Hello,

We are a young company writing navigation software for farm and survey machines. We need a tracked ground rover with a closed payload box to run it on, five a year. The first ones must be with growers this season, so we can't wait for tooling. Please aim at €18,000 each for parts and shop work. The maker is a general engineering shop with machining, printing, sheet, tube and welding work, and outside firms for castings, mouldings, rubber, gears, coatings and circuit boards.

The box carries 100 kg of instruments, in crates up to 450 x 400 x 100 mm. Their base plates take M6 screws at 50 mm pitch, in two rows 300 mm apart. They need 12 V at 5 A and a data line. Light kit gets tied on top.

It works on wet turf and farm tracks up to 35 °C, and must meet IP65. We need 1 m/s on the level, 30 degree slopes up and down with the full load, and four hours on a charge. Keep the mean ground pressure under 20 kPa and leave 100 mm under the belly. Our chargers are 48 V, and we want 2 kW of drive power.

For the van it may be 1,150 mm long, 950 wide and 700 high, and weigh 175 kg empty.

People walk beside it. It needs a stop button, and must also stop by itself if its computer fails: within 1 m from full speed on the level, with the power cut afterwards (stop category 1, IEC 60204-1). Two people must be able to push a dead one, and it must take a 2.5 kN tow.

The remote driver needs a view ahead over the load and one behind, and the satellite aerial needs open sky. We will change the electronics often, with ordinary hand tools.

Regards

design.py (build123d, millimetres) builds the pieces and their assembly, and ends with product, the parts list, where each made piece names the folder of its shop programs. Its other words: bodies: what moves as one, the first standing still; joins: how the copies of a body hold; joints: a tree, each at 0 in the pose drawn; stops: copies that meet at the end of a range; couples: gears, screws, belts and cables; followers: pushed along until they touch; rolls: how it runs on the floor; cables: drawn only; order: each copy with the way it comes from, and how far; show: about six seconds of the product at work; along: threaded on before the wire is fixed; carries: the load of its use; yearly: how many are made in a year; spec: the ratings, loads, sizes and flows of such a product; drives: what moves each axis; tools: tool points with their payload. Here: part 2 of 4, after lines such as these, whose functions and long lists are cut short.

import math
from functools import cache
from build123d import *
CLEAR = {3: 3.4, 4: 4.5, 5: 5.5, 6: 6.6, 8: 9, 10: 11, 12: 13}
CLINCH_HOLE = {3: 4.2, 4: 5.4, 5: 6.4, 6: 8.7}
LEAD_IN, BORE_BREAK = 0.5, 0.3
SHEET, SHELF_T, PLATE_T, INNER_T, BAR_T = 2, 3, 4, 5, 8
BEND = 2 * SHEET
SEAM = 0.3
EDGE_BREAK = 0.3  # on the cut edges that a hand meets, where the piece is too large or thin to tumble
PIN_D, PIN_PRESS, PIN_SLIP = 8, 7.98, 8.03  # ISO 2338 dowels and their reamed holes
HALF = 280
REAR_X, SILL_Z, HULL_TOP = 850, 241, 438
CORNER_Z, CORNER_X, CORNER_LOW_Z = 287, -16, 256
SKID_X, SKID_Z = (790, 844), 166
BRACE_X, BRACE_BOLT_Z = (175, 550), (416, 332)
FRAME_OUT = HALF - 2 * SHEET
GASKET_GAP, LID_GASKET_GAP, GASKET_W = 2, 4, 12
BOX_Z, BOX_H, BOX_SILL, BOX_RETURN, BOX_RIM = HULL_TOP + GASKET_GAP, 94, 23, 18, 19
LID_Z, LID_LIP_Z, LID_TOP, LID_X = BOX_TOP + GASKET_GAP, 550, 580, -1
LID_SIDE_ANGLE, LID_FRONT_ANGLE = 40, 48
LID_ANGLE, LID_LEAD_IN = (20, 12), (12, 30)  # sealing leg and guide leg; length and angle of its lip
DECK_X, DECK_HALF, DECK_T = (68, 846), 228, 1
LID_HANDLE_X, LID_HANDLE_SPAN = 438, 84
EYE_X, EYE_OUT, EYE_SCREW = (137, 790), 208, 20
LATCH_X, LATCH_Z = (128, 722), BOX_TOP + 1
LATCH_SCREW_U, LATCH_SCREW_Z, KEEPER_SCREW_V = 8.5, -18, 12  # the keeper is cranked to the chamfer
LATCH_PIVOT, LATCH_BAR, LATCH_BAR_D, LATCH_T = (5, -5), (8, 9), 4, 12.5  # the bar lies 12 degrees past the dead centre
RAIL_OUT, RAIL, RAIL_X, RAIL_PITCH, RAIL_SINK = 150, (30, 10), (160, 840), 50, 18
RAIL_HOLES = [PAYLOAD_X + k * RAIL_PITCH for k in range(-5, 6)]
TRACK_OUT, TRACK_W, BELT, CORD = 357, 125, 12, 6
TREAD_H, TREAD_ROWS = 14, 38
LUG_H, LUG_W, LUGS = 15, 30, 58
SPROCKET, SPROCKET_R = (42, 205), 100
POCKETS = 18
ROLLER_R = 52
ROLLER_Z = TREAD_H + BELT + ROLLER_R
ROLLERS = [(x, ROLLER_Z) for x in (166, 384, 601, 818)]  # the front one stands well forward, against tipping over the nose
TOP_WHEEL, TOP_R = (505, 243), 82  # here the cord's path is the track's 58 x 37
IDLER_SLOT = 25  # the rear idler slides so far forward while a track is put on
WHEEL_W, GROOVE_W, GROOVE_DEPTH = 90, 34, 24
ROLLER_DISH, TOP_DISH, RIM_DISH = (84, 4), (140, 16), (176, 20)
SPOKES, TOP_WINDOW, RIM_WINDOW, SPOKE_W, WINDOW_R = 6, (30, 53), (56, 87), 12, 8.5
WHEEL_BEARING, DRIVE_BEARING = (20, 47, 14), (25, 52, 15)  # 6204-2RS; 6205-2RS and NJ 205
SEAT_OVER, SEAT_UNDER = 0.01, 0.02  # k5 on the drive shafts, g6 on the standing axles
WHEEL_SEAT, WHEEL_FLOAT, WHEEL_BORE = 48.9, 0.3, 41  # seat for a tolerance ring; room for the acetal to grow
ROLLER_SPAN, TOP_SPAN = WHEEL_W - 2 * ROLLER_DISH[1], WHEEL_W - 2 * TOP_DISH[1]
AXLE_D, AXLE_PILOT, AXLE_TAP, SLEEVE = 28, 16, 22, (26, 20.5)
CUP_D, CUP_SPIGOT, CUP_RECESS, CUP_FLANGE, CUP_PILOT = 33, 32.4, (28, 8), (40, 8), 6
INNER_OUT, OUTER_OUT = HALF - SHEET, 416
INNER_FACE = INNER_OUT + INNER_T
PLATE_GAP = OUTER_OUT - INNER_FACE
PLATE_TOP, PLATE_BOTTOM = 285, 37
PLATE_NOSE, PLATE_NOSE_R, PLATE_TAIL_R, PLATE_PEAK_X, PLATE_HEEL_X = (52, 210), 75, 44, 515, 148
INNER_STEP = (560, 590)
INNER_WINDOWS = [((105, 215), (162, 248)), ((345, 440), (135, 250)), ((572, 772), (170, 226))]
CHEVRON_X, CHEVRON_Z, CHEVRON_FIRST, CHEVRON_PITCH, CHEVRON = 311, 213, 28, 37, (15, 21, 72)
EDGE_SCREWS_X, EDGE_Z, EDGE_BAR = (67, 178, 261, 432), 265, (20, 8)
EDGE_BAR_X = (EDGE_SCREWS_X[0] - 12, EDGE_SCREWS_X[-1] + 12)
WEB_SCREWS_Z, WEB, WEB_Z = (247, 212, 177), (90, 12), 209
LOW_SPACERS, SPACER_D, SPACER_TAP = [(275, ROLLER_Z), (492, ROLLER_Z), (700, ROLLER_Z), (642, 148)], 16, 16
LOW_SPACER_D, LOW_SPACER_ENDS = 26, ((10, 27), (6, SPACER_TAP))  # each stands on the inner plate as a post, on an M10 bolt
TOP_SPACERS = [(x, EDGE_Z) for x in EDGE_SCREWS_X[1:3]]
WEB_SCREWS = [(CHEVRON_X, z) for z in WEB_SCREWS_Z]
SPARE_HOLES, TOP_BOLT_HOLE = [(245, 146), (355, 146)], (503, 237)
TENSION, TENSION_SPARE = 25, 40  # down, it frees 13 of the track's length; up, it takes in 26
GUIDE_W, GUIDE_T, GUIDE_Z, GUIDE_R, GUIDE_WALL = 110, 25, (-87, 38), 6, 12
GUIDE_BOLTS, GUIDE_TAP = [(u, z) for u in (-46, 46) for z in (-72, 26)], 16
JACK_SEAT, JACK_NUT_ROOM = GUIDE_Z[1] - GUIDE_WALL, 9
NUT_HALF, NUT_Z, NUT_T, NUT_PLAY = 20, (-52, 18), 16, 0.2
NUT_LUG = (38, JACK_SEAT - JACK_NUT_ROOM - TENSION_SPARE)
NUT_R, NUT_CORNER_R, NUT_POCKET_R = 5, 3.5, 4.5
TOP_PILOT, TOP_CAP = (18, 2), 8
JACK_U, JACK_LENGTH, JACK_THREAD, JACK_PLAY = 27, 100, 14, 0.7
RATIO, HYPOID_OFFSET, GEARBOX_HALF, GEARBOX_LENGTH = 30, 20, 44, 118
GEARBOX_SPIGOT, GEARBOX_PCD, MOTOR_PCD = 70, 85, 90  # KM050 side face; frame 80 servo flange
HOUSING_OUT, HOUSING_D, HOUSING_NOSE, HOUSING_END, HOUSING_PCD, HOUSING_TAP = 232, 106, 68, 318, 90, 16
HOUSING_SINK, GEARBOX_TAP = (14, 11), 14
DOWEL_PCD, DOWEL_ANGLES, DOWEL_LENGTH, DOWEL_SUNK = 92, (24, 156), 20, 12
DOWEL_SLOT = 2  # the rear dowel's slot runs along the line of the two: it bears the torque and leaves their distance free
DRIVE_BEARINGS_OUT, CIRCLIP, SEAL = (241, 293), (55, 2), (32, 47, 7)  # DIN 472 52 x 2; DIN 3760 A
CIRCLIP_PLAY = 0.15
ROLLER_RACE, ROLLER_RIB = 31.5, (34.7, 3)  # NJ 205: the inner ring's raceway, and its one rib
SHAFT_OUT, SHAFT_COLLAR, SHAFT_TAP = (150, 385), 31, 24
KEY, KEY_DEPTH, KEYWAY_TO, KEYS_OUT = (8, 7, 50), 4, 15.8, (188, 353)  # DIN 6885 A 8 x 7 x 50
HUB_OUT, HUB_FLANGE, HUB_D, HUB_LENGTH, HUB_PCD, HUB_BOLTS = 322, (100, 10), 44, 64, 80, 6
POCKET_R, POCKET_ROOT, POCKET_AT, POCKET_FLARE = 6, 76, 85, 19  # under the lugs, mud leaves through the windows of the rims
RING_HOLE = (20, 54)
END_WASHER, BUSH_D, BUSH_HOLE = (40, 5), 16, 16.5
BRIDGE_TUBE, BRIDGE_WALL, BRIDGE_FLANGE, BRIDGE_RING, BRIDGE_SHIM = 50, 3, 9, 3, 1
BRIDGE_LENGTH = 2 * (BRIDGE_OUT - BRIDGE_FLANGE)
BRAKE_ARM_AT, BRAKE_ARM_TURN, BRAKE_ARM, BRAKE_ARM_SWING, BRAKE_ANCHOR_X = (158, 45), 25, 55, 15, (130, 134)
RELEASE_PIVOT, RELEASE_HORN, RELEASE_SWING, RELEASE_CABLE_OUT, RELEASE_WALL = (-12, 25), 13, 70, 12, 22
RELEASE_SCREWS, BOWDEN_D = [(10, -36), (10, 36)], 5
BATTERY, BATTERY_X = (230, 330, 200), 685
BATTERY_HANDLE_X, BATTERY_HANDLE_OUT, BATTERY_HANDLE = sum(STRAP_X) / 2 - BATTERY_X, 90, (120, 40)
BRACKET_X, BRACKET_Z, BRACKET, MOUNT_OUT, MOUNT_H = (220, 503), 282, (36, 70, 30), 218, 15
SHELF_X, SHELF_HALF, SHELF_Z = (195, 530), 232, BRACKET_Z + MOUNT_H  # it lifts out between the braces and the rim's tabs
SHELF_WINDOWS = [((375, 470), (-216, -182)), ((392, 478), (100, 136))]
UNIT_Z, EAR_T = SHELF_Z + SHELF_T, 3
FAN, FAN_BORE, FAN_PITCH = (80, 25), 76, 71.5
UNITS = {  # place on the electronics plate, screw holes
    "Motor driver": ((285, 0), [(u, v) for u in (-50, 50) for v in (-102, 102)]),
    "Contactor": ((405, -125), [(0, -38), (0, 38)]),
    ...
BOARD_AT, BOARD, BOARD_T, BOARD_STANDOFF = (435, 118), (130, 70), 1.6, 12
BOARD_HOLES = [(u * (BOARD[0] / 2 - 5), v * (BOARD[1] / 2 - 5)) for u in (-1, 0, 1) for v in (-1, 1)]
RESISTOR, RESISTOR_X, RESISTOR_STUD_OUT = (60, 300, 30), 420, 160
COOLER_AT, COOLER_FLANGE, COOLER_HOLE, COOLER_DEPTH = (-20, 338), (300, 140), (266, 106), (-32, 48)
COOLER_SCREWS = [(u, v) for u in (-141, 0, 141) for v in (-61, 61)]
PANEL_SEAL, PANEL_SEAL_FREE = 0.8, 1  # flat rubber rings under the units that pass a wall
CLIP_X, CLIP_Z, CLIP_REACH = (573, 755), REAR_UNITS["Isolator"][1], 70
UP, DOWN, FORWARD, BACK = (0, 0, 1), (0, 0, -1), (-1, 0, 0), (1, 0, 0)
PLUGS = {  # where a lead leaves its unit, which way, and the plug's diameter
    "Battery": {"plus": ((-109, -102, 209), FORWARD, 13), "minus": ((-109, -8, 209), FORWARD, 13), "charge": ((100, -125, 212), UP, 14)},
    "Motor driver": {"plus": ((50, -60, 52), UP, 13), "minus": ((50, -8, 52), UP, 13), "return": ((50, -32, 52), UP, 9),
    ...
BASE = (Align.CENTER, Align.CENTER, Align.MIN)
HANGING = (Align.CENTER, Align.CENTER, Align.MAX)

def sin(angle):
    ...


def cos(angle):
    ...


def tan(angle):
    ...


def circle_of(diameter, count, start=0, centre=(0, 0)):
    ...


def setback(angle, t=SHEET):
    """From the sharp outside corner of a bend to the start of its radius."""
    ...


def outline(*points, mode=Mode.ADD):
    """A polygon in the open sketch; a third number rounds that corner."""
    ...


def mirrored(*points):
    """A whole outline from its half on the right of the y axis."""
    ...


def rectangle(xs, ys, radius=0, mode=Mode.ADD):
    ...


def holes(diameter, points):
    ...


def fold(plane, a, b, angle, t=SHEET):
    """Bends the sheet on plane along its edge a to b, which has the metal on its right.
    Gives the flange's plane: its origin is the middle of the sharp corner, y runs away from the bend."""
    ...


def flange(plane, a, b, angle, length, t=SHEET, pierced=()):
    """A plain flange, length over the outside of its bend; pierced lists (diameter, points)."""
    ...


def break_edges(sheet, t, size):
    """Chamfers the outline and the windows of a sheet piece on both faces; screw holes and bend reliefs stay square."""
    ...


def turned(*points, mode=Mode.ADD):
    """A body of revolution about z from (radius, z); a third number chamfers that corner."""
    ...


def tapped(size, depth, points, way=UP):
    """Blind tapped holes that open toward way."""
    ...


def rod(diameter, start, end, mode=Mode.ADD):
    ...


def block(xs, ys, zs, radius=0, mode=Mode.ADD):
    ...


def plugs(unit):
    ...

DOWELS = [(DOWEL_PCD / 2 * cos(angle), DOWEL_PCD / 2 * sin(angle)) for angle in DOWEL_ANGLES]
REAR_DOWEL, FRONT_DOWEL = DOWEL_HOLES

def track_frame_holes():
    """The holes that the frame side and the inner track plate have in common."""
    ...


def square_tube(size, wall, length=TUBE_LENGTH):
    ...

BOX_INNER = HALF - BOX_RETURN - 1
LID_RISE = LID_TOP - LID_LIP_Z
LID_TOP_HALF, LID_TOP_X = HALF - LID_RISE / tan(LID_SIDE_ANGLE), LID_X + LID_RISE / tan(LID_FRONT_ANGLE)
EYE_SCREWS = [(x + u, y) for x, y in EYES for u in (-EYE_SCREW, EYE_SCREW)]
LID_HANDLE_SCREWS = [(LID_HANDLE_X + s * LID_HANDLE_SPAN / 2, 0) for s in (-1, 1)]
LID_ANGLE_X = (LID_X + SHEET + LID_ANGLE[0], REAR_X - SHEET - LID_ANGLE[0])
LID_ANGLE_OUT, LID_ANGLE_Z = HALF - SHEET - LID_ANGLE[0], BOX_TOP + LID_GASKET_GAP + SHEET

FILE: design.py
@cache
def make_box_baffle():
    """The front wall of the box, behind the apron of the lid."""
    half, top = HALF - BEND, BOX_H - BEND
    with BuildPart() as baffle:
        with BuildSketch():
            outline(*mirrored((half, BEND), (half, top - 2), (BOX_INNER, top - 2), (BOX_INNER, top)))
        extrude(amount=SHEET)
        flange(Plane.XY, (-BOX_INNER, top), (BOX_INNER, top), 90, BOX_RIM - 3)
    return baffle.part


@cache
def make_payload_rail():
    with BuildPart() as rail:
        with BuildSketch():
            rectangle(RAIL_X, (-RAIL[0] / 2, RAIL[0] / 2))
            holes(6, [(x, 0) for x in RAIL_HOLES])
        extrude(amount=RAIL[1])
        with Locations(*[(x, 0, RAIL[1]) for x in BRACE_X]):
            CounterSinkHole(CLEAR[8] / 2, RAIL_SINK / 2, counter_sink_angle=90)  # ISO 10642 M8
    return rail.part


def ring_gasket(xs, half, gap):
    """Foam strip at its free thickness; it is squeezed by a third."""
    with BuildSketch() as ring:
        rectangle(xs, (-half, half), 3)
        rectangle((xs[0] + GASKET_W, xs[1] - GASKET_W), (GASKET_W - half, half - GASKET_W), 2, Mode.SUBTRACT)
    extrude(ring.sketch, amount=1.5 * gap)


@cache
def make_box_gasket():
    with BuildPart() as gasket:
        ring_gasket((15, REAR_X - 6), HALF - 9, GASKET_GAP)
    return gasket.part


@cache
def make_lid_gasket():
    with BuildPart() as gasket:
        ring_gasket((6, REAR_X - 6), HALF - 5, LID_GASKET_GAP)
    return gasket.part


def hip(e, angle, other):
    """How far the inside of one chamfer reaches past the top's corner, e down from its top edge."""
    return (e * sin(angle) + SHEET * cos(angle) - SHEET / cos(other)) / tan(other) - SEAM


@cache
def make_lid(edge=EDGE_BREAK):
    """Lies on its top; z points down into the box. The corner seams are welded and ground."""
    side, front, lip = LID_SIDE_ANGLE, LID_FRONT_ANGLE, LID_LIP_Z - LID_Z
    x0, x1, half = LID_TOP_X + setback(front), REAR_X - BEND, LID_TOP_HALF - setback(side)
    start, end, last = x0 + SEAM, x1 - SEAM, REAR_X - SHEET - 0.5
    with BuildPart() as lid:
        with BuildSketch():
            rectangle((x0, x1), (-half, half))
            holes(CLINCH_HOLE[5], EYE_SCREWS)
            holes(CLEAR[5], LID_HANDLE_SCREWS)
        extrude(amount=SHEET)
        for s in (-1, 1):
            e0, e1 = setback(side), LID_RISE / sin(side) - setback(90 - side)
            tip, middle = LID_TOP_X - hip(e1, side, front), (start + end) / 2
            leaf = fold(Plane.XY, *[(start, s * half), (end, s * half)][::s], side)
            with BuildSketch(leaf):
                outline(*[(s * (x - middle), e) for x, e in ((start, e0), (end, e0), (last, e0 + 8), (last, e1), (tip, e1))])
                holes(CLINCH_HOLE[4], [(s * (x + u - middle), LID_RISE / sin(side) - KEEPER_SCREW_V)
                                       for x in LATCH_X for u in (-LATCH_SCREW_U, LATCH_SCREW_U)])
            extrude(amount=SHEET)
            skirt = fold(leaf, *[(s * (tip - middle), e1), (s * (last - middle), e1)][::s], 90 - side)
            with BuildSketch(skirt):
                rectangle(((tip - last) / 2, (last - tip) / 2), (setback(90 - side), lip))
            extrude(amount=SHEET)
        e0, e1 = setback(front), LID_RISE / sin(front) - setback(90 - front)
        wide, apron, e2 = LID_TOP_HALF + hip(e1, front, side), LID_LIP_Z - BOX_Z - BOX_SILL - 1.5, setback(90 - front)
        leaf = fold(Plane.XY, (x0, SEAM - half), (x0, half - SEAM), front)
        with BuildSketch(leaf):
            outline(*mirrored((half - SEAM, e0), (wide, e1)))
        extrude(amount=SHEET)
        with BuildSketch(fold(leaf, (-wide, e1), (wide, e1), 90 - front)):
            outline(*mirrored((wide, e2), (HALF, e2 + 1), (HALF, lip), (BOX_INNER - 0.5, lip, 1), (BOX_INNER - 0.5, apron, 2)))
        extrude(amount=SHEET)
        with BuildSketch(fold(Plane.XY, (x1, half - SEAM), (x1, SEAM - half), 90)):
            outline(*mirrored((half - SEAM, BEND), (LID_TOP_HALF + (BEND + 0.5) / tan(side), BEND + 0.5), (HALF, LID_RISE),
                              (HALF, LID_RISE + lip)))
        extrude(amount=SHEET)
        break_edges(lid, SHEET, edge)
    return lid.part


def lid_angle(length):
    """Along x: the mitred leg seals on the gasket; the other guides the lid into the box from 6 aside."""
    (wide, high), (lip, slant) = LID_ANGLE, LID_LEAD_IN
    half, leg = length / 2 - lip, high - setback(slant)
    with BuildSketch() as seat:
        outline(*mirrored((length / 2 + BEND, BEND), (length / 2 + wide, wide)))
    extrude(seat.sketch, amount=SHEET)
    guide = flange(Plane.XY, (half, BEND), (-half, BEND), 90, leg)
    flange(guide, (-half, leg), (half, leg), -slant, lip)


@cache
def make_long_lid_angle():
    with BuildPart() as angle:
        lid_angle(LID_ANGLE_X[1] - LID_ANGLE_X[0])
    return angle.part


@cache
def make_short_lid_angle():
    with BuildPart() as angle:
        lid_angle(2 * LID_ANGLE_OUT)
    return angle.part


@cache
def make_deck_plate(edge=EDGE_BREAK):
    with BuildPart() as deck:
        with BuildSketch():
            rectangle(DECK_X, (-DECK_HALF, DECK_HALF), 2)
            holes(CLEAR[5], EYE_SCREWS + LID_HANDLE_SCREWS)
        extrude(amount=DECK_T)
        break_edges(deck, DECK_T, edge)
    return deck.part


@cache
def make_lid_handle():
    half = LID_HANDLE_SPAN / 2
    with BuildPart() as handle:
        with BuildSketch(Plane.XZ):
            outline(*mirrored((half + 6, 0), (half + 3, 33, 11)))
            outline(*mirrored((half - 6, -1), (half - 6, 25, 4)), mode=Mode.SUBTRACT)
        extrude(amount=7, both=True)
        fillet(handle.edges().filter_by(lambda e: abs(e.center().Y) > 6.9 and e.center().Z > 1), 2)
        for s in (-1, 1):
            block((s * half - 13, s * half + 13), (-11, 11), (0, 6), 2.5)
            rod(5, (s * half, 0, 0), (s * half, 0, 12), Mode.SUBTRACT)
    return handle.part


@cache
def make_lashing_eye():
    with BuildPart() as eye:
        for s in (-1, 1):
            block((s * 1.5, s * 37), (-13, 13), (0, 5), 2)
        block((-2, 2), (-9, 9), (0, 4))
        rod(6, (0, -10, 5), (0, 10, 5))
        with BuildSketch(Plane((-EYE_SCREW, 9, 3), x_dir=(1, 0, 0), z_dir=(0, -1, 0))):
            with BuildLine():
                ThreePointArc((-16, 0), (0, 10), (16, 0))
                Line((16, 0), (12, 0))
                ThreePointArc((12, 0), (0, 7), (-12, 0))
                Line((-12, 0), (-16, 0))
            make_face()
        extrude(amount=2, both=True)
        for s in (-1, 1):
            rod(CLEAR[5], (s * EYE_SCREW, 0, 0), (s * EYE_SCREW, 0, 5), Mode.SUBTRACT)
    return eye.part


def latch_pad(plane, y0, y1, screw_y):
    with BuildSketch(plane) as pad:
        rectangle((-15, 15), (y0, y1), 3)
        holes(CLEAR[4], [(s * LATCH_SCREW_U, screw_y) for s in (-1, 1)])
    extrude(pad.sketch, amount=6)


@cache
def make_latch_base():
    """Draw latch; y points up from the seam of box and lid, z out from the wall."""
    out, y = LATCH_PIVOT
    with BuildPart() as base:
        latch_pad(Plane.XY, -26, y - 5, LATCH_SCREW_Z)
        block((-15, 15), (y - 8, -2), (0, 1.5))
        block((-4, 4), (y - 6, y), (0, 6))
        rod(6, (-4, y, out), (4, y, out))
        rod(3, (-10, y, out), (10, y, out))
    return base.part


@cache
def make_latch_lever():
    """Its hook rides up a ramp onto the keeper's bar, draws the lid down 2, and snaps over a crest onto a flat seat."""
    (out, y), (bar_out, bar_y) = LATCH_PIVOT, LATCH_BAR
    seat, roof, crest, under, top = bar_y + LATCH_BAR_D / 2, bar_out + LATCH_BAR_D / 2 + 0.3, out + 0.5, 2.2, 18
    with BuildPart() as lever:
        with BuildSketch(Plane.YZ):
            outline((y, under), (top - 2.5, under), (top, under + 2.5), (top, LATCH_T, 2), (2, LATCH_T, 8), (y - 1.5, out + 2.4))
            with Locations((y, out)):
                Circle(out - under + 0.1)
        extrude(amount=22, both=True)
        with BuildSketch():
            outline(*mirrored((15, y - 4), (20.5, 4, 20), (16, top + 1)))
            rectangle((-4.1, 4.1), (y - 5, y + 3.4), mode=Mode.SUBTRACT)
        extrude(amount=LATCH_T, mode=Mode.INTERSECT)
        rod(3.1, (-10.1, y, out), (10.1, y, out), Mode.SUBTRACT)
        with BuildSketch(Plane.YZ):
            outline((4, 0), (4, roof), (seat, roof), (seat, crest, 4), (seat + crest * tan(38), 0))
        extrude(amount=7, both=True, mode=Mode.SUBTRACT)
        for s in (-1, 1):
            block((s * 6.6, s * 10), (4, seat + 3), (0, roof), mode=Mode.SUBTRACT)
            rod(3, (s * 14, 4, LATCH_T - 1), (s * 14, 4, LATCH_T + 0.6))
    return lever.part


KEEPER_SEAT = Plane((0, LID_LIP_Z - LATCH_Z, 0), x_dir=(1, 0, 0), z_dir=(0, cos(LID_SIDE_ANGLE), sin(LID_SIDE_ANGLE)))


@cache
def make_latch_keeper():
    """Its pad lies on the chamfer of the lid, its tongue on the lip; two cheeks carry the bar."""
    out, y = LATCH_BAR
    with BuildPart() as keeper:
        latch_pad(KEEPER_SEAT, 0, KEEPER_SCREW_V + 8, KEEPER_SCREW_V)
        block((-12, 12), (2, KEEPER_SEAT.origin.Y + 3), (0, 2))
        for s in (-1, 1):
            block((s * 6.9, s * 9.7), (5, y + LATCH_BAR_D / 2), (0, out))
        rod(LATCH_BAR_D, (-9.7, y, out), (9.7, y, out))
        with BuildSketch(KEEPER_SEAT.location * Pos(0, KEEPER_SCREW_V + 6, 1) * Rot(X=8)):
            rectangle((-16, 16), (0, 16), 4)
            rectangle((-10.5, 10.5), (4, 12), 2, Mode.SUBTRACT)
        extrude(amount=4.5)
    return keeper.part


# ---------------------------------------------------------------- track frames and wheels

ROLLER_IN, TOP_IN = TRACK_OUT - ROLLER_SPAN / 2, TRACK_OUT - TOP_SPAN / 2
NUT_FACE = INNER_FACE + NUT_PLAY + NUT_T
AXLE_SEAT = WHEEL_BEARING[0] - SEAT_UNDER
AXLE_END = ROLLER_IN + ROLLER_SPAN + CUP_PILOT - 0.5
CUP_FACE = OUTER_OUT + PLATE_T
GUIDE_SLOT, JACK_W = AXLE_D + 0.6, NUT_PLAY + NUT_T / 2


def tangent_angle(a, ra, b, rb):
    """Where a belt that runs anticlockwise leaves wheel a and meets wheel b, in degrees."""
    return math.degrees(math.atan2(b[1] - a[1], b[0] - a[0]) - math.acos((ra - rb) / math.dist(a, b))) % 360


def on_circle(centre, radius, angle):
    return centre[0] + radius * cos(angle), centre[1] + radius * sin(angle)


@cache
def track_line(grow):
    """The track's inner face, moved out by grow."""
    wheels = [(SPROCKET, SPROCKET_R), (ROLLERS[0], ROLLER_R), (ROLLERS[-1], ROLLER_R), (TOP_WHEEL, TOP_R), (SPROCKET, SPROCKET_R)]
    angles = [180, *[tangent_angle(*a, *b) for a, b in zip(wheels, wheels[1:])], 180]
    with BuildLine() as line:
        for k, (centre, radius) in enumerate(wheels):
            arc = CenterArc(centre, radius + grow, angles[k], (angles[k + 1] - angles[k]) % 360)
            if k < len(wheels) - 1:
                Line(arc @ 1, on_circle(wheels[k + 1][0], wheels[k + 1][1] + grow, angles[k + 1]))
    return line.wire()


def on_track(count, shift=0):
    """Evenly spaced places on the cord, from the front of the sprocket: x along the track, z outward."""
    cord = track_line(CORD)
    start = cord.param_at_point(on_circle(SPROCKET, SPROCKET_R + CORD, 180))
    spots = [(start + (k + shift) / count) % 1 for k in range(count)]
    return [Plane(cord @ t, x_dir=cord % t, z_dir=(cord % t).cross(Vector(UP))).location for t in spots]


def tread_bar(side):
    edge, face = TRACK_W / 2, BELT - CORD
    with BuildPart() as bar:
        for height, half, end in ((face - 7, 14, edge - 0.2), (face + TREAD_H, 6, edge - 4)):
            with BuildSketch(Plane.XY.offset(height)):
                outline(*[(u, side * v) for u, v in ((-half, end), (half, end), (half, 32), (half + 13, 5), (13 - half, 5), (-half, 32))])
        loft(ruled=True)
    return bar.part


def drive_lug():
    with BuildPart() as lug:
        for height, length, width in ((3 - CORD, 19.6, LUG_W + 1), (-CORD - LUG_H, 10, LUG_W - 5)):
            with BuildSketch(Plane.XY.offset(height)):
                Rectangle(length, width)
        loft(ruled=True)
    return lug.part


@cache
def make_track():
    with BuildPart() as track:
        with BuildSketch():
            add(Face(track_line(BELT)))
            add(Face(track_line(0)), mode=Mode.SUBTRACT)
        extrude(amount=TRACK_W / 2, both=True)
        for side, shift in ((1, 0.534), (-1, 0.034)):  # so no bar stands on its edge where the track meets the ground
            with Locations(*on_track(TREAD_ROWS, shift)):
                add(tread_bar(side))
        with Locations(*on_track(TREAD_ROWS, 0.514)):
            Box(9, 9, BELT - CORD + 7, align=BASE)
        with Locations(*on_track(LUGS)):
            add(drive_lug())
    return track.part


def chevron(x, side):
    width, point, height = CHEVRON
    low, high = CHEVRON_Z - height / 2, CHEVRON_Z + height / 2
    corners = [(0, high, 2), (width, high, 2), (width + point, CHEVRON_Z, 3), (width, low, 2), (0, low, 2), (point, CHEVRON_Z, 3)]
    outline(*[(CHEVRON_X + side * (x + u), z, r) for u, z, r in corners], mode=Mode.SUBTRACT)


@cache
def make_outer_plate(edge=EDGE_BREAK):
    tail, heel, peak = (ROLLERS[-1][0] + 2, PLATE_BOTTOM + PLATE_TAIL_R), (PLATE_HEEL_X, PLATE_BOTTOM), (PLATE_PEAK_X, PLATE_TOP)
    leave, meet = tangent_angle(PLATE_NOSE, PLATE_NOSE_R, heel, 0), tangent_angle(tail, PLATE_TAIL_R, peak, 0)
    with BuildPart() as plate:
        with BuildSketch() as shape:
            with BuildLine():
                nose = CenterArc(PLATE_NOSE, PLATE_NOSE_R, 90, leave - 90)
                end = CenterArc(tail, PLATE_TAIL_R, -90, meet + 90)
                Polyline(nose @ 1, heel, end @ 0)
                Polyline(end @ 1, peak, nose @ 0)
            make_face()
            fillet([shape.vertices().sort_by_distance((*p, 0))[0] for p in (heel, peak)], 45)
            holes(CUP_D, [*ROLLERS, TOP_BOLT_HOLE, on_circle(SPROCKET, HUB_PCD / 2, 0)])
            holes(CLEAR[6], [(x, EDGE_Z) for x in EDGE_SCREWS_X] + WEB_SCREWS + SPARE_HOLES + LOW_SPACERS)
            for side in (-1, 1):
                for k in range(3):
                    chevron(CHEVRON_FIRST + k * CHEVRON_PITCH, side)
        extrude(amount=PLATE_T)
        break_edges(plate, PLATE_T, edge)
    return plate.part


@cache
def make_inner_plate(stock=0, edge=EDGE_BREAK):
    front, top, sill, rear, tail = CORNER_X + 2, PLATE_TOP - 2, SILL_Z - 2, SKID_X[0] - 2, ROLLERS[-1][0] + 30
    with BuildPart() as plate:
        with BuildSketch():
            outline((front, top, 5), (front, 132, 40), (PLATE_HEEL_X, PLATE_BOTTOM + 12, 45), (tail, PLATE_BOTTOM + 12, 28), (tail, 108, 28),
                    (rear, 150, 20), (rear, sill, 2), (INNER_STEP[1], sill, 8), (INNER_STEP[0], top, 8))
            for xs, zs in INNER_WINDOWS:
                rectangle(xs, zs, 15, Mode.SUBTRACT)
            track_frame_holes()
            holes(PIN_SLIP, [FRONT_DOWEL])
            with Locations(REAR_DOWEL):
                SlotCenterToCenter(DOWEL_SLOT, PIN_SLIP - 2 * stock, mode=Mode.SUBTRACT)
            holes(AXLE_PILOT + 0.5, ROLLERS)
            with Locations((ROLLERS[-1][0] - IDLER_SLOT / 2, ROLLER_Z)):
                SlotCenterToCenter(IDLER_SLOT, CLEAR[10], mode=Mode.SUBTRACT)
            holes(CLEAR[10], LOW_SPACERS)
        extrude(amount=INNER_T)
        break_edges(plate, INNER_T, edge)
    return plate.part


@cache
def make_edge_bar():
    """Stiffens the top edge of the outer plate."""
    with BuildPart() as bar:
        with BuildSketch():
            rectangle(EDGE_BAR_X, (-EDGE_BAR[0] / 2, EDGE_BAR[0] / 2))
            holes(6, [(x, 0) for x in EDGE_SCREWS_X[::3]])
            holes(CLEAR[6], [(x, 0) for x, _ in TOP_SPACERS])
        extrude(amount=EDGE_BAR[1])
    return bar.part


@cache
def make_cross_web():
    with BuildPart() as web:
        Box(WEB[1], WEB[0], PLATE_GAP, align=BASE)
        for z, way in ((0, DOWN), (PLATE_GAP, UP)):
            tapped(6, SPACER_TAP, [(0, at - WEB_Z, z) for at in WEB_SCREWS_Z], way)
    return web.part


def spacer(diameter, length, inner, outer):
    """z = 0 bears on the inner plate; inner and outer are the thread and depth at each end."""
    turned((0, 0), (diameter / 2, 0, LEAD_IN), (diameter / 2, length, LEAD_IN), (0, length))
    tapped(*inner, [(0, 0, 0)], DOWN)
    tapped(*outer, [(0, 0, length)])


@cache
def make_top_spacer():
    with BuildPart() as part:
        spacer(SPACER_D, PLATE_GAP - EDGE_BAR[1], (6, SPACER_TAP), (6, SPACER_TAP))
    return part.part


@cache
def make_low_spacer():
    with BuildPart() as part:
        spacer(LOW_SPACER_D, PLATE_GAP, *LOW_SPACER_ENDS)
    return part.part


def grooved_wheel(radius, dish):
    """A wheel about z whose groove straddles the track's lugs, with a bearing seat in each face."""
    face, seat = WHEEL_W / 2, WHEEL_SEAT / 2
    floor = face - dish[1]
    land = floor - WHEEL_BEARING[2] - WHEEL_FLOAT / 2
    half = [(radius - GROOVE_DEPTH, GROOVE_W / 2), (radius, GROOVE_W / 2), (radius, face, 2), (dish[0] / 2, face), (dish[0] / 2, floor),
            (seat, floor, LEAD_IN), (seat, land), (WHEEL_BORE / 2, land)]
    turned(*half, *[(r, -z, *rest) for r, z, *rest in reversed(half)])


def spoke_window(radii):
    """One of the windows between the spokes, about the x axis."""
    with BuildSketch() as window:
        Circle(radii[1])
        Circle(radii[0], mode=Mode.SUBTRACT)
        apex, half = SPOKE_W / 2 / sin(180 / SPOKES), 180 / SPOKES
        outline((apex, 0), on_circle((apex, 0), 200, -half), on_circle((apex, 0), 200, half), mode=Mode.INTERSECT)
        fillet(window.vertices().filter_by(lambda v: abs(v.Y) > 1), WINDOW_R)
    return window.sketch


def spoke_windows(radii):
    with BuildSketch() as windows:
        with PolarLocations(0, SPOKES):
            add(spoke_window(radii))
    extrude(windows.sketch, amount=WHEEL_W, both=True, mode=Mode.SUBTRACT)


@cache
def make_roller():
    with BuildPart() as roller:
        grooved_wheel(ROLLER_R, ROLLER_DISH)
    return roller.part


@cache
def make_top_wheel():
    with BuildPart() as wheel:
        grooved_wheel(TOP_R, TOP_DISH)
        spoke_windows(TOP_WINDOW)
    return wheel.part


@cache
def make_tolerance_ring():
    """Holds a bearing in the acetal, hot or cold. Its waves, which spring in by 0.2, are drawn as a plain wall"""
    with BuildPart() as ring:
        with BuildSketch():
            Circle(WHEEL_SEAT / 2 + 0.02)
            holes(WHEEL_BEARING[1] - 0.02, [(0, 0)])
        extrude(amount=WHEEL_BEARING[2])
    return ring.part


def sleeve(outside, bore, length):
    turned((bore / 2, 0, BORE_BREAK), (outside / 2, 0, LEAD_IN), (outside / 2, length, LEAD_IN), (bore / 2, length, BORE_BREAK))


@cache
def make_roller_sleeve():
    with BuildPart() as part:
        sleeve(*SLEEVE, ROLLER_SPAN - 2 * WHEEL_BEARING[2])
    return part.part


@cache
def make_top_sleeve():
    with BuildPart() as part:
        sleeve(*SLEEVE, TOP_SPAN - 2 * WHEEL_BEARING[2])
    return part.part


@cache
def make_axle():
    """z = 0 bears on the inner plate."""
    pilot, shoulder, end = 0.5 - INNER_T, ROLLER_IN - INNER_FACE, AXLE_END - INNER_FACE
    with BuildPart() as axle:
        turned((0, pilot), (AXLE_PILOT / 2, pilot, LEAD_IN), (AXLE_PILOT / 2, 0), (AXLE_D / 2, 0, LEAD_IN), (AXLE_D / 2, shoulder, LEAD_IN),
               (AXLE_SEAT / 2, shoulder), (AXLE_SEAT / 2, end, 1), (0, end))
        tapped(10, AXLE_TAP + 3, [(0, 0, pilot)], DOWN)
        tapped(10, AXLE_TAP, [(0, 0, end)])
    return axle.part

@cache
def make_axle_cup():
    """Clamps the bearings, and carries the axle's end in the outer plate; z = 0 bears on the bearing."""
    start = ROLLER_IN + ROLLER_SPAN
    plate, face, spigot, pilot = OUTER_OUT - start, CUP_FACE - start, CUP_SPIGOT / 2, (WHEEL_BEARING[0] + 0.1) / 2
    back, floor = plate - CUP_FLANGE[1], face - CUP_RECESS[1]
    with BuildPart() as cup:
        turned((pilot, 0, LEAD_IN), (AXLE_D / 2, 0, LEAD_IN), (AXLE_D / 2, back), (CUP_FLANGE[0] / 2, back, LEAD_IN),
               (CUP_FLANGE[0] / 2, plate, LEAD_IN), (spigot, plate), (spigot, face, LEAD_IN), (CUP_RECESS[0] / 2, face),
               (CUP_RECESS[0] / 2, floor), (CLEAR[10] / 2, floor), (CLEAR[10] / 2, CUP_PILOT), (pilot, CUP_PILOT))
    return cup.part


def guide_pocket():
    """The room in which the tension nut slides; it is open at the top."""
    side, lug, floor, top = NUT_HALF + NUT_PLAY, NUT_LUG[0] + NUT_PLAY, NUT_Z[0] - TENSION, GUIDE_Z[1] + GUIDE_WALL
    with BuildSketch() as pocket:
        outline((-side, floor, NUT_POCKET_R), (lug, floor, NUT_POCKET_R), (lug, JACK_SEAT, NUT_POCKET_R), (side, JACK_SEAT, 1),
                (side, top, NUT_POCKET_R), (-side, top, NUT_POCKET_R))
    return pocket.sketch


def guide_slot():
    with BuildSketch() as slot:
        low, high = -TENSION - 1, GUIDE_Z[1] + 3
        with Locations((0, (low + high) / 2)):
            SlotCenterToCenter(high - low, GUIDE_SLOT, rotation=90)
    return slot.sketch


@cache
def make_tension_guide():
    """z = 0 bears on the inner plate; the origin is the top wheel's axis. The jack screw's hole runs on as a drain."""
    pocket, slot = guide_pocket(), guide_slot()
    with BuildPart() as guide:
        block((-GUIDE_W / 2, GUIDE_W / 2), GUIDE_Z, (0, GUIDE_T), GUIDE_R)
        extrude(pocket, amount=NUT_T + 2 * NUT_PLAY, mode=Mode.SUBTRACT)
        extrude(slot, amount=GUIDE_T, mode=Mode.SUBTRACT)
        rod(CLEAR[6], (JACK_U, GUIDE_Z[0], JACK_W), (JACK_U, GUIDE_Z[1], JACK_W), Mode.SUBTRACT)
        tapped(8, GUIDE_TAP, [(u, z, 0) for u, z in GUIDE_BOLTS], DOWN)
    return guide.part


def nut_outline(corner=NUT_CORNER_R):
    (low, high), (lug, shoulder) = NUT_Z, NUT_LUG
    with BuildSketch() as shape:
        outline((-NUT_HALF, low, NUT_R), (lug, low, NUT_R), (lug, shoulder, NUT_R), (NUT_HALF, shoulder, corner), (NUT_HALF, high, NUT_R),
                (-NUT_HALF, high, NUT_R))
    return shape.sketch


@cache
def make_tension_nut():
    """Slides in the guide with the top axle bolted to it; the track's pull hangs its lug on the jack screw."""
    low, thread, high = ((JACK_U, y, NUT_T / 2) for y in (NUT_Z[0], NUT_LUG[1] - JACK_THREAD, NUT_LUG[1]))
    shape = nut_outline()
    with BuildPart() as nut:
        extrude(shape, amount=NUT_T)
        with Locations((0, 0, NUT_T)):
            CounterBoreHole(6, TOP_PILOT[0] / 2, TOP_PILOT[1])
        rod(CLEAR[6], low, thread, Mode.SUBTRACT)
        rod(6, thread, high, Mode.SUBTRACT)
    return nut.part


@cache
def make_top_axle():
    """z = 0 bears on the tension nut."""
    bore, shoulder = CLEAR[12] / 2, TOP_IN - NUT_FACE
    end, pilot, tip = shoulder + TOP_SPAN - 0.5, (TOP_PILOT[0] - 0.05) / 2, 0.2 - TOP_PILOT[1]
    with BuildPart() as axle:
        turned((bore, tip), (pilot, tip, BORE_BREAK), (pilot, 0), (AXLE_D / 2, 0, LEAD_IN), (AXLE_D / 2, shoulder, LEAD_IN),
               (AXLE_SEAT / 2, shoulder), (AXLE_SEAT / 2, end, 1), (bore, end))
    return axle.part


@cache
def make_top_cap():
    with BuildPart() as cap:
        sleeve(AXLE_D, CLEAR[12], TOP_CAP)
    return cap.part


# ---------------------------------------------------------------- drive

SHAFT_D, SHAFT_SLIDE = DRIVE_BEARING[0] + SEAT_OVER, DRIVE_BEARING[0] - 0.03
SEAL_OUT = DRIVE_BEARINGS_OUT[1] + DRIVE_BEARING[2]
HOUSING_BODY = FRAME_OUT - HOUSING_OUT
RIM_W = (WHEEL_W - GROOVE_W) / 2
HUB_HOLES, HUB_TAPS = circle_of(HUB_PCD, HUB_BOLTS), circle_of(HUB_PCD, HUB_BOLTS, 180 / HUB_BOLTS)


@cache
def make_bearing_housing():
    """z = 0 bears on the gearbox. Its shoulder lies on the bare frame side, and two dowels take the drive's torque into the inner plate."""
    bore, seal, spigot = DRIVE_BEARING[1] / 2, SEAL[1] / 2, GEARBOX_SPIGOT / 2 + 0.02
    clip, shoulder, end = (out - HOUSING_OUT for out in (DRIVE_BEARINGS_OUT[0], SEAL_OUT, HOUSING_END))
    groove = clip - CIRCLIP[1] - CIRCLIP_PLAY
    with BuildPart() as housing:
        turned((spigot, 0, LEAD_IN), (HOUSING_D / 2, 0, 1), (HOUSING_D / 2, HOUSING_BODY, 1), (HOUSING_NOSE / 2, HOUSING_BODY),
               (HOUSING_NOSE / 2, end, 1), (seal, end, 1), (seal, shoulder), (bore, shoulder), (bore, clip), (CIRCLIP[0] / 2, clip),
               (CIRCLIP[0] / 2, groove), (bore, groove), (bore, 3, 1), (spigot, 3))
        with Locations(*[(x, y, HOUSING_BODY) for x, y in circle_of(GEARBOX_PCD, 4)]):
            CounterBoreHole(CLEAR[8] / 2, HOUSING_SINK[0] / 2, HOUSING_SINK[1], HOUSING_BODY)
        tapped(8, HOUSING_TAP, [(x, y, HOUSING_BODY) for x, y in circle_of(HOUSING_PCD, 4, 45)])
        with Locations(*[(x, y, HOUSING_BODY) for x, y in DOWELS]):
            Hole(PIN_PRESS / 2, DOWEL_SUNK + 1)
    return housing.part


@cache
def make_bridge_tube():
    """Ties the two gearboxes together, so that the pull of the tracks doesn't bend the walls."""
    with BuildPart() as tube:
        square_tube(BRIDGE_TUBE, BRIDGE_WALL, BRIDGE_LENGTH)
        with Locations(*RELEASE_SCREWS):
            Hole(CLEAR[6] / 2)
    return tube.part


def bridge_disc(bore, hole, thickness, stock=0):
    with BuildSketch(Plane.XY.offset(-stock)) as disc:
        Circle(HOUSING_D / 2)
        holes(bore, [(0, 0)])
        holes(hole, circle_of(GEARBOX_PCD, 4))
    extrude(disc.sketch, amount=thickness + stock)


@cache
def make_bridge_flange(stock=0):
    """stock: what is faced off after welding."""
    with BuildPart() as plate:
        bridge_disc(BRIDGE_TUBE - 4 * BRIDGE_WALL, CLEAR[8], BRIDGE_FLANGE, stock)
    return plate.part


@cache
def make_bridge_shim():
    """Cut in a set from 0.2 to 2; the one that fills the gap goes in, so that the bolts don't strain the gearboxes."""
    with BuildPart() as shim:
        bridge_disc(GEARBOX_SPIGOT + 0.4, CLEAR[8], BRIDGE_SHIM)
    return shim.part


@cache
def make_bridge_ring():
    """Stands above the gearbox's spigot, so that the bridge goes in and out sideways."""
    with BuildPart() as ring:
        bridge_disc(GEARBOX_SPIGOT + 0.4, 8.5, BRIDGE_RING)
    return ring.part


def keyway_plane(z):
    return Plane((SHAFT_SLIDE / 2 - KEY_DEPTH, 0, z), x_dir=(0, 0, 1), z_dir=(1, 0, 0))


@cache
def make_drive_shaft(stock=0):
    """z = 0 is the end in the gearbox; stock: what the lathe leaves on the bearing seats for the grinder."""
    seat, collar, far, seal, end = (out - SHAFT_OUT[0] for out in (
        DRIVE_BEARINGS_OUT[0], DRIVE_BEARINGS_OUT[0] + DRIVE_BEARING[2], DRIVE_BEARINGS_OUT[1], SEAL_OUT, SHAFT_OUT[1]))
    slide, tight = SHAFT_SLIDE / 2, SHAFT_D / 2 + stock
    with BuildPart() as shaft:
        turned((0, 0), (slide, 0, 1), (slide, seat - 1), (tight, seat), (tight, collar), (SHAFT_COLLAR / 2, collar, LEAD_IN),
               (SHAFT_COLLAR / 2, far, LEAD_IN), (tight, far), (tight, seal - 1), (slide, seal), (slide, end, 1), (0, end))
        tapped(10, SHAFT_TAP, [(0, 0, end)])
        with BuildSketch(*[keyway_plane(out - SHAFT_OUT[0]) for out in KEYS_OUT]):
            SlotOverall(KEY[2], KEY[0])
        extrude(amount=KEY[1], mode=Mode.SUBTRACT)
    return shaft.part


@cache
def make_key():
    with BuildPart() as key:
        with BuildSketch():
            SlotOverall(KEY[2] - 0.1, KEY[0] - 0.02)
        extrude(amount=KEY[1])
    return key.part


@cache
def make_seal_sleeve():
    with BuildPart() as part:
        sleeve(SEAL[0], DRIVE_BEARING[0], HUB_OUT - SEAL_OUT)
    return part.part


def keyed_bore(zs):
    rod(DRIVE_BEARING[0], (0, 0, zs[0]), (0, 0, zs[1]), Mode.SUBTRACT)
    block((0, KEYWAY_TO), (-KEY[0] / 2, KEY[0] / 2), zs, mode=Mode.SUBTRACT)


@cache
def make_sprocket_hub():
    bore, barrel, (flange_d, flange_t) = DRIVE_BEARING[0] / 2, HUB_D / 2 - 0.05, HUB_FLANGE
    with BuildPart() as hub:
        turned((bore, 0, LEAD_IN), (flange_d / 2, 0, LEAD_IN), (flange_d / 2, flange_t, LEAD_IN), (barrel, flange_t),
               (barrel, HUB_LENGTH, 1), (bore, HUB_LENGTH, LEAD_IN))
        keyed_bore((0, HUB_LENGTH))
        for x, y in HUB_TAPS:
            rod(8, (x, y, 0), (x, y, flange_t), Mode.SUBTRACT)
    return hub.part


def sprocket_pocket():
    """The room of one drive lug and of the mud under it, on the x axis; it runs out past the rim."""
    with BuildSketch() as pocket:
        with BuildLine():
            root = CenterArc((POCKET_ROOT, 0), POCKET_R, 90, 180)
            low, high = ((POCKET_AT, s * POCKET_R) for s in (-1, 1))
            Polyline(root @ 1, low, on_circle(low, 25, -POCKET_FLARE), on_circle(high, 25, POCKET_FLARE), high, root @ 0)
        make_face()
    return pocket.sketch


@cache
def make_sprocket_ring():
    with BuildPart() as ring:
        turned((HUB_D / 2, 0, LEAD_IN), (SPROCKET_R, 0), (SPROCKET_R, GROOVE_W), (HUB_D / 2, GROOVE_W, LEAD_IN))
        with BuildSketch():
            with PolarLocations(0, POCKETS):
                add(sprocket_pocket())
            with Locations(*HUB_HOLES):
                Circle(BUSH_HOLE / 2)
            with PolarLocations(RING_HOLE[1], SPOKES, 180 / SPOKES):
                Circle(RING_HOLE[0] / 2)
        extrude(amount=GROOVE_W, mode=Mode.SUBTRACT)
    return ring.part


@cache
def make_sprocket_rim():
    """z = 0 lies on the toothed ring."""
    web = RIM_W - RIM_DISH[1]
    with BuildPart() as rim:
        turned((HUB_D / 2, 0, LEAD_IN), (SPROCKET_R, 0, 1), (SPROCKET_R, RIM_W, 2), (RIM_DISH[0] / 2, RIM_W), (RIM_DISH[0] / 2, web),
               (HUB_D / 2, web, LEAD_IN))
        spoke_windows(RIM_WINDOW)
        for x, y in HUB_HOLES:
            rod(BUSH_HOLE, (x, y, 0), (x, y, web), Mode.SUBTRACT)
    return rim.part


@cache
def make_sprocket_bush():
    """Takes the bolt's preload off the acetal, and the torque into it."""
    with BuildPart() as bush:
        sleeve(BUSH_D, CLEAR[8], HUB_LENGTH - HUB_FLANGE[1] - PLATE_T)
    return bush.part


@cache
def make_clamp_ring():
    with BuildPart() as ring:
        with BuildSketch():
            Circle(HUB_FLANGE[0] / 2)
            holes(HUB_D + 0.4, [(0, 0)])
            holes(CLEAR[8], HUB_HOLES)
        extrude(amount=PLATE_T)
    return ring.part


@cache
def make_end_washer():
    with BuildPart() as washer:
        with BuildSketch():
            Circle(END_WASHER[0] / 2)
            holes(CLEAR[10], [(0, 0)])
        extrude(amount=END_WASHER[1])
    return washer.part


@cache
def make_bearing(size, outer):
    bore, outside, width = size
    seat, race = (outside / 2, bore / 2 + 4.6) if outer else (bore / 2, bore / 2 + 4.3)
    with BuildPart() as ring:
        turned((seat, 0, 0.6), (race, 0), (race, width), (seat, width, 0.6))
    return ring.part


@cache
def make_roller_bearing(outer):
    """The inner ring's rib, at z = 0, goes against the shaft's collar. So this bearing holds the shaft outward, on the housing's
    shoulder, and the ball bearing holds it inward, on the circlip. The rollers are drawn as part of the outer ring"""
    (bore, outside, width), (rib_d, rib_w), play = DRIVE_BEARING, ROLLER_RIB, 0.05
    race, rib = ROLLER_RACE / 2, rib_d / 2
    with BuildPart() as ring:
        if outer:
            turned((outside / 2, 0, 0.6), (rib + 1, 0), (rib + 1, rib_w + play), (race + play, rib_w + play), (race + play, width - rib_w),
                   (rib + 1, width - rib_w), (rib + 1, width), (outside / 2, width, 0.6))
        else:
            turned((bore / 2, 0, 0.6), (rib, 0), (rib, rib_w), (race, rib_w), (race, width), (bore / 2, width, 0.6))
    return ring.part


@cache
def make_lip_seal():
    shaft, outside, width = SEAL
    with BuildPart() as seal:
        turned((outside / 2, 0), (outside / 2, width), (shaft / 2 + 1, width), (shaft / 2 - 0.3, 2), (shaft / 2 + 1, 1), (shaft / 2 + 2.5, 1),
               (shaft / 2 + 2.5, width - 2), (outside / 2 - 2, width - 2), (outside / 2 - 2, 0))
    return seal.part


@cache
def make_circlip():
    with BuildPart() as clip:
        with BuildSketch():
            Circle(CIRCLIP[0] / 2)
            holes(CIRCLIP[0] - 8, [(1, 0)])
            rectangle((0, CIRCLIP[0]), (-6, 6), mode=Mode.SUBTRACT)
        extrude(amount=CIRCLIP[1])
    return clip.part


@cache
def make_gearbox_case():
    """The output runs along z, the input along x."""
    half, length, y = GEARBOX_HALF, GEARBOX_LENGTH, HYPOID_OFFSET
    with BuildPart() as case:
        block((-56, 72), (-58, 62), (4 - half, half - 4), 16)
        for z in (-27, -9, 9, 27):
            block((-60, 66), (-62, 66), (z - 2, z + 2), 20)
        rod(100, (0, 0, -half), (0, 0, half))
        rod(GEARBOX_SPIGOT, (0, 0, -half - 2.5), (0, 0, half + 2.5))
        rod(66, (70, y, 0), (length, y, 0))
        with BuildSketch(Plane((length, y, 0), x_dir=(0, 1, 0), z_dir=FORWARD)):
            RectangleRounded(80, 80, 6)
            holes(6, circle_of(MOTOR_PCD, 4, 45))
        extrude(amount=12)
        rod(40.1, (0, 0, -half - 3), (0, 0, half + 3), Mode.SUBTRACT)
        rod(74, (0, 0, 13.9), (0, 0, 24.1), Mode.SUBTRACT)
        rod(26.1, (21.9, y, 0), (length, y, 0), Mode.SUBTRACT)
        rod(32.1, (69.9, y, 0), (length, y, 0), Mode.SUBTRACT)
        rod(38, (79.9, y, 0), (92.1, y, 0), Mode.SUBTRACT)
        rod(70.04, (length - 3.5, y, 0), (length, y, 0), Mode.SUBTRACT)
        for u, v in circle_of(GEARBOX_PCD, 4):
            for s in (-1, 1):
                rod(8, (u, v, s * half), (u, v, s * (half - GEARBOX_TAP)), Mode.SUBTRACT)
    return case.part


@cache
def make_gearbox_output():
    """Hollow shaft and crown wheel."""
    with BuildPart() as output:
        Cylinder(20, 2 * GEARBOX_HALF + 4)
        rod(72, (0, 0, 14), (0, 0, 24))
        keyed_bore((-GEARBOX_HALF - 2, GEARBOX_HALF + 2))
    return output.part


@cache
def make_gearbox_input():
    """Pinion and keyed quill, along x."""
    with BuildPart() as pinion:
        rod(26, (22, 0, 0), (70, 0, 0))
        rod(32, (70, 0, 0), (GEARBOX_LENGTH - 4, 0, 0))
        rod(37, (80, 0, 0), (92, 0, 0))
        rod(19, (80, 0, 0), (GEARBOX_LENGTH, 0, 0), Mode.SUBTRACT)
        block((80, GEARBOX_LENGTH), (-3, 3), (0, 12.3), mode=Mode.SUBTRACT)
    return pinion.part


@cache
def make_motor_stator():
    """x = 0 is the flange face; the plugs point toward +y."""
    with BuildPart() as stator:
        with BuildSketch(Plane.YZ):
            RectangleRounded(80, 80, 6)
            holes(CLEAR[6], circle_of(MOTOR_PCD, 4, 45))
        extrude(amount=8)
        with BuildSketch(Plane.YZ.offset(8)):
            RectangleRounded(80, 50, 3)
            RectangleRounded(50, 80, 3)
            Circle(38)
        extrude(amount=122)
        rod(70, (-3, 0, 0), (0, 0, 0))
        plugs("Motor stator")
        rod(20.1, (-3, 0, 0), (130, 0, 0), Mode.SUBTRACT)
        rod(43, (21.9, 0, 0), (112.1, 0, 0), Mode.SUBTRACT)
    return stator.part


@cache
def make_motor_rotor():
    """Keyed shaft, magnets, brake disc and code disc."""
    with BuildPart() as rotor:
        rod(18.98, (-35, 0, 0), (-3, 0, 0))
        block((-33, -8), (-2.99, 2.99), (0, 12))
        for diameter, start, end in ((20, -3, 130), (42, 22, 112), (12, 130, 190), (58, 136, 142), (36, 184, 186)):
            rod(diameter, (start, 0, 0), (end, 0, 0))
    return rotor.part


@cache
def make_motor_brake():
    """With the lugs of its release arm, and the anchor of the arm's cable."""
    (x, y), eye = BRAKE_ARM_AT, BRAKE_ARM_AT[1] + BRAKE_ARM
    with BuildPart() as release:
        for s in (-1, 1):
            block((x - 4, x + 4), (36, y + 4), (s * 4.1, s * 7))
        rod(3, (x, y, -5), (x, y, 5))
        block(BRAKE_ANCHOR_X, (36, eye + 7), (-7, 7))
        rod(BOWDEN_D + 0.5, *[(u, eye, 0) for u in BRAKE_ANCHOR_X], Mode.SUBTRACT)
    with BuildPart() as brake:
        rod(76, (130, 0, 0), (174, 0, 0))
        plugs("Motor brake")
        add(release.part, rotation=(BRAKE_ARM_TURN, 0, 0))
        rod(13, (130, 0, 0), (174, 0, 0), Mode.SUBTRACT)
        rod(60, (135.8, 0, 0), (142.2, 0, 0), Mode.SUBTRACT)
    return brake.part


@cache
def make_brake_arm():
    """About its pin along z; drawn toward -x, it lifts the armature off the disc."""
    with BuildPart() as arm:
        with BuildSketch():
            Circle(4)
            rectangle((-2.5, 2.5), (0, BRAKE_ARM + 5))
            holes(3.1, [(0, 0)])
        extrude(amount=4, both=True)
    return arm.part


@cache
def make_release_base():
    """Stands on the bridge; its switch opens as soon as the lever is lifted."""
    x, z = RELEASE_PIVOT
    with BuildPart() as base:
        with BuildSketch():
            RectangleRounded(2 * RELEASE_WALL, 90, 4)
            holes(CLEAR[6], RELEASE_SCREWS)
        extrude(amount=EAR_T)
        for s in (-1, 1):
            block((x - 9, x + 9), (s * 20, s * 23), (0, z))
            rod(18, (x, s * 20, z), (x, s * 23, z))
        rod(6, (x, -21, z), (x, 21, z))
        block((RELEASE_WALL - 4, RELEASE_WALL), (-23, 23), (0, z - 4))
        for s in (-1, 1):
            rod(BOWDEN_D + 0.5, *[(u, s * RELEASE_CABLE_OUT, z - RELEASE_HORN) for u in (RELEASE_WALL - 4, RELEASE_WALL)], Mode.SUBTRACT)
        block((x - 9, x + 9), (23, 37), (0, z), 2)
        plugs("Release base")
    return base.part


@cache
def make_release_lever():
    """About its pin along y; the horn under it pulls both cables."""
    with BuildPart() as lever:
        rod(12, (0, -19.9, 0), (0, 19.9, 0))
        block((-3, 3), (-18, 18), (-RELEASE_HORN - 4, 0))
        block((-60, 0), (-5, 5), (-4, 4))
        rod(18, (-55, 0, 0), (-100, 0, 0))
        rod(6.1, (0, -20, 0), (0, 20, 0), Mode.SUBTRACT)
    return lever.part


@cache
def make_motor_encoder():
    with BuildPart() as encoder:
        rod(62, (174, 0, 0), (202, 0, 0))
        plugs("Motor encoder")
        rod(44, (174, 0, 0), (196, 0, 0), Mode.SUBTRACT)
    return encoder.part


# ---------------------------------------------------------------- electrics

UNIT_SCREWS = [(x + u, y + v) for (x, y), spots in UNITS.values() for u, v in spots]
BOARD_SCREWS = [(BOARD_AT[0] + u, BOARD_AT[1] + v) for u, v in BOARD_HOLES]
MOUNTS = [(x, s * MOUNT_OUT) for s in (-1, 1) for x in BRACKET_X]
BOARD_Z = SHELF_Z + BOARD_STANDOFF


@cache
def make_electronics_plate():
    with BuildPart() as plate:
        with BuildSketch():
            rectangle(SHELF_X, (-SHELF_HALF, SHELF_HALF), 10)
            holes(CLEAR[6], MOUNTS)
            holes(CLINCH_HOLE[4], UNIT_SCREWS)
            holes(CLINCH_HOLE[3], BOARD_SCREWS)
            holes(FAN_BORE, [UNITS["Fan"][0]])
            for xs, ys in SHELF_WINDOWS:
                rectangle(xs, ys, 10, Mode.SUBTRACT)
        extrude(amount=SHELF_T)
    return plate.part


@cache
def make_stop_board():
    with BuildPart() as board:
        with BuildSketch():
            Rectangle(*BOARD)
            holes(3.2, BOARD_HOLES)
        extrude(amount=BOARD_T)
    return board.part


@cache
def make_unit(unit, length, width, height, fins=0):
    """A cased unit on its foot plate, with cooling fins and plugs; no width makes it round."""
    spots = UNITS[unit][1]
    with BuildPart() as case:
        with BuildSketch():
            RectangleRounded(*[2 * max(abs(p[k]) for p in spots) + 14 for k in (0, 1)], 4)
            holes(CLEAR[4], spots)
        extrude(amount=EAR_T)
        if width:
            block((-length / 2, length / 2), (-width / 2, width / 2), (0, height), 4)
        else:
            Cylinder(length / 2, height, align=BASE)
        for k in range(fins):
            x = (k - (fins - 1) / 2) * 9
            block((x - 2.5, x + 2.5), (-width / 2, width / 2), (height - 9, height), mode=Mode.SUBTRACT)
        plugs(unit)
    return case.part


@cache
def make_fan():
    """Blows down through the electronics plate, past the motors and along the walls; its impeller is drawn standing"""
    size, height = FAN
    with BuildPart() as fan:
        with BuildSketch():
            RectangleRounded(size, size, 4)
            holes(CLEAR[4], UNITS["Fan"][1])
        extrude(amount=EAR_T)
        Cylinder(size / 2, height, align=BASE)
        plugs("Fan")
        rod(FAN_BORE - 4, (0, 0, 0), (0, 0, height), Mode.SUBTRACT)
        rod(32, (0, 0, 0), (0, 0, height - 2))
        with PolarLocations(FAN_BORE / 3, 4, 45):
            Box(FAN_BORE / 3, 3, 2, align=BASE)
        with Locations((0, 0, height / 2)), PolarLocations(24, 7):
            Box(21, 18, 1.2, rotation=(45, 0, 0))
    return fan.part


@cache
def make_brake_resistor():
    length, width, height = RESISTOR
    with BuildPart() as resistor:
        with BuildSketch():
            RectangleRounded(length - 20, 2 * RESISTOR_STUD_OUT + 16, 4)
            holes(CLEAR[5], [(0, s * RESISTOR_STUD_OUT) for s in (-1, 1)])
        extrude(amount=EAR_T)
        Box(*RESISTOR, align=BASE)
        with Locations((0, 0, height)), GridLocations(8, 0, 6, 1):
            Box(3, width, 6, mode=Mode.SUBTRACT)
        plugs("Brake resistor")
    return resistor.part


@cache
def make_cooler():
    """Two finned cores back to back on a closed plate, each with its own fans; z = 0 lies on the gasket."""
    (wide, high), (inside, outside) = [size / 2 - 1 for size in COOLER_HOLE], COOLER_DEPTH
    with BuildPart() as cooler:
        with BuildSketch():
            RectangleRounded(*COOLER_FLANGE, 5)
            holes(CLEAR[5], COOLER_SCREWS)
        extrude(amount=EAR_T)
        block((-wide, wide), (-high, high), (0, outside), 4)
        block((-wide, wide - 20), (-high, high), (inside, 0), 4)
        for z in (inside, outside):
            with BuildSketch(Plane.XY.offset(z)) as guards:
                with Locations((-70, 0), (50, 0)):
                    for radius in (44, 34, 24):
                        Circle(radius)
                        Circle(radius - 7, mode=Mode.SUBTRACT)
            extrude(guards.sketch, amount=8, both=True, mode=Mode.SUBTRACT)
            with Locations((-10, 0, z / 2)), GridLocations(10, 2 * high, 23, 2):
                Box(6, 10, 18, mode=Mode.SUBTRACT)
        plugs("Cooler")
    return cooler.part


@cache
def make_cooler_gasket():
    """At its free thickness; it is squeezed by a fifth."""
    with BuildPart() as gasket:
        with BuildSketch():
            RectangleRounded(*COOLER_FLANGE, 5)
            RectangleRounded(*COOLER_HOLE, 4, mode=Mode.SUBTRACT)
            holes(CLEAR[5], COOLER_SCREWS)
        extrude(amount=PANEL_SEAL_FREE)
    return gasket.part


@cache
def make_battery():
    length, width, height = BATTERY
    with BuildPart() as battery:
        Box(*BATTERY, align=BASE)
        fillet(battery.edges(), 4)
        for pole in ("plus", "minus"):
            x, y, z = PLUGS["Battery"][pole][0]
            rod(24, (x + 20, y, height - 1), (x + 20, y, z + 9))
        plugs("Battery")
        with BuildSketch(Plane.YZ.offset(BATTERY_HANDLE_X)) as handles:
            span, rise = BATTERY_HANDLE
            for y in (-BATTERY_HANDLE_OUT, BATTERY_HANDLE_OUT):
                rectangle((y - span / 2, y + span / 2), (height - 12, height + rise), 10)
                rectangle((y - span / 2 + 10, y + span / 2 - 10), (height - 6, height + rise - 10), 5, Mode.SUBTRACT)
        extrude(handles.sketch, amount=10, both=True)
    return battery.part


@cache
def make_temperature_sensor():
    """Sticks to the top of the battery."""
    with BuildPart() as sensor:
        block((-12, 12), (-8, 8), (0, 8), 2)
        plugs("Temperature sensor")
    return sensor.part


@cache
def make_rubber_mount():
    with BuildPart() as mount:
        Cylinder(10, MOUNT_H, align=BASE)
        Cylinder(3, 10, align=HANGING)
        rod(6, (0, 0, MOUNT_H - 8), (0, 0, MOUNT_H), Mode.SUBTRACT)
    return mount.part


@cache
def make_cable_clip():
    with BuildPart() as clip:
        with BuildSketch(Plane.YZ):
            rectangle((-17, 17), (0, CLIP_REACH), 4)
            rectangle((-15, 15), (3, CLIP_REACH - 2), 3, Mode.SUBTRACT)
        extrude(amount=6, both=True)
    return clip.part


@cache
def make_panel_seal(bore, outside):
    """At its free thickness; it is squeezed by a fifth."""
    with BuildPart() as ring:
        with BuildSketch():
            Circle(outside / 2)
            holes(bore, [(0, 0)])
        extrude(amount=PANEL_SEAL_FREE)
    return ring.part


@cache
def make_stop_button():
    with BuildPart() as button:
        turned((0, -40), (10.5, -40), (10.5, -12), (11, -12), (11, 0), (25, 0), (25, 2), (15, 2), (15, 11), (9, 11), (9, 17), (20, 17),
               (20, 29, 5), (0, 29))
        plugs("Stop button")
    return button.part


@cache
def make_reset_button():
    with BuildPart() as button:
        turned((0, -26), (10.5, -26), (10.5, -12), (11, -12), (11, 0), (15, 0), (15, 11, 1), (12, 11), (12, 9), (0, 9))
        plugs("Reset button")
    return button.part


@cache
def make_isolator():
    with BuildPart() as switch:
        turned((0, -32), (25, -32, 2), (25, -SHEET), (11, -SHEET), (11, 12), (9, 12), (9, 17), (0, 17))
        block((-3, 3), (-10, 10), (16, 32), 2)
        plugs("Isolator")
    return switch.part


@cache
def make_socket():
    with BuildPart() as socket:
        turned((0, -20), (11, -20, 1), (11, 0), (16, 0), (16, 3), (13, 3), (13, 14, 2), (0, 14))
        plugs("Charge socket")
    return socket.part


@cache
def make_camera():
    with BuildPart() as camera:
        turned((0, -12), (11, -12, 1), (11, 0), (19, 0), (19, 30, 2), (12, 30), (9, 26), (0, 26))
        plugs("Camera")
    return camera.part


@cache
def make_front_camera():
    """Stands on a hollow stud and looks toward -x."""
    with BuildPart() as camera:
        turned((0, -12), (6, -12), (6, 0), (10, 0), (10, 4), (0, 4))
        block((-11, 16), (-16, 16), (3, 35), 3)
        rod(24, (-16, 0, 19), (-11, 0, 19))
        rod(18, (-16, 0, 19), (-14, 0, 19), Mode.SUBTRACT)
        plugs("Front camera")
    return camera.part


@cache
def make_radio_aerial():
    with BuildPart() as aerial:
        turned((0, -12), (6, -12), (6, 0), (9, 0), (9, 5), (6, 5), (6, 25), (4.5, 30), (4, 110, 1.5), (0, 110))
        plugs("Radio aerial")
    return aerial.part


@cache
def make_position_aerial():
    with BuildPart() as aerial:
        turned((0, -12), (6, -12), (6, 0), (17, 0), (16, 55, 4), (0, 55))
        plugs("Position aerial")
    return aerial.part


@cache
def make_breather():
    with BuildPart() as vent:
        turned((0, -10), (6, -10), (6, 0), (8.5, 0), (8.5, 6, 1), (0, 6))
    return vent.part


@cache
def make_drain():
    """The slot in its shank leads down to the valve in its head, which is left undrawn"""
    with BuildPart() as drain:
        add(make_breather())
        block((-6, 6), (-1.5, 1.5), (-10, -SHEET - PANEL_SEAL), mode=Mode.SUBTRACT)
    return drain.part


@cache
def make_drain_nut():
    """Its castellated face lies on the floor, and lets the water through."""
    with BuildPart() as nut:
        add(make_nut(12, 18, 6))
        with PolarLocations(8, 6):
            Box(8, 3, 2, align=BASE, mode=Mode.SUBTRACT)
    return nut.part
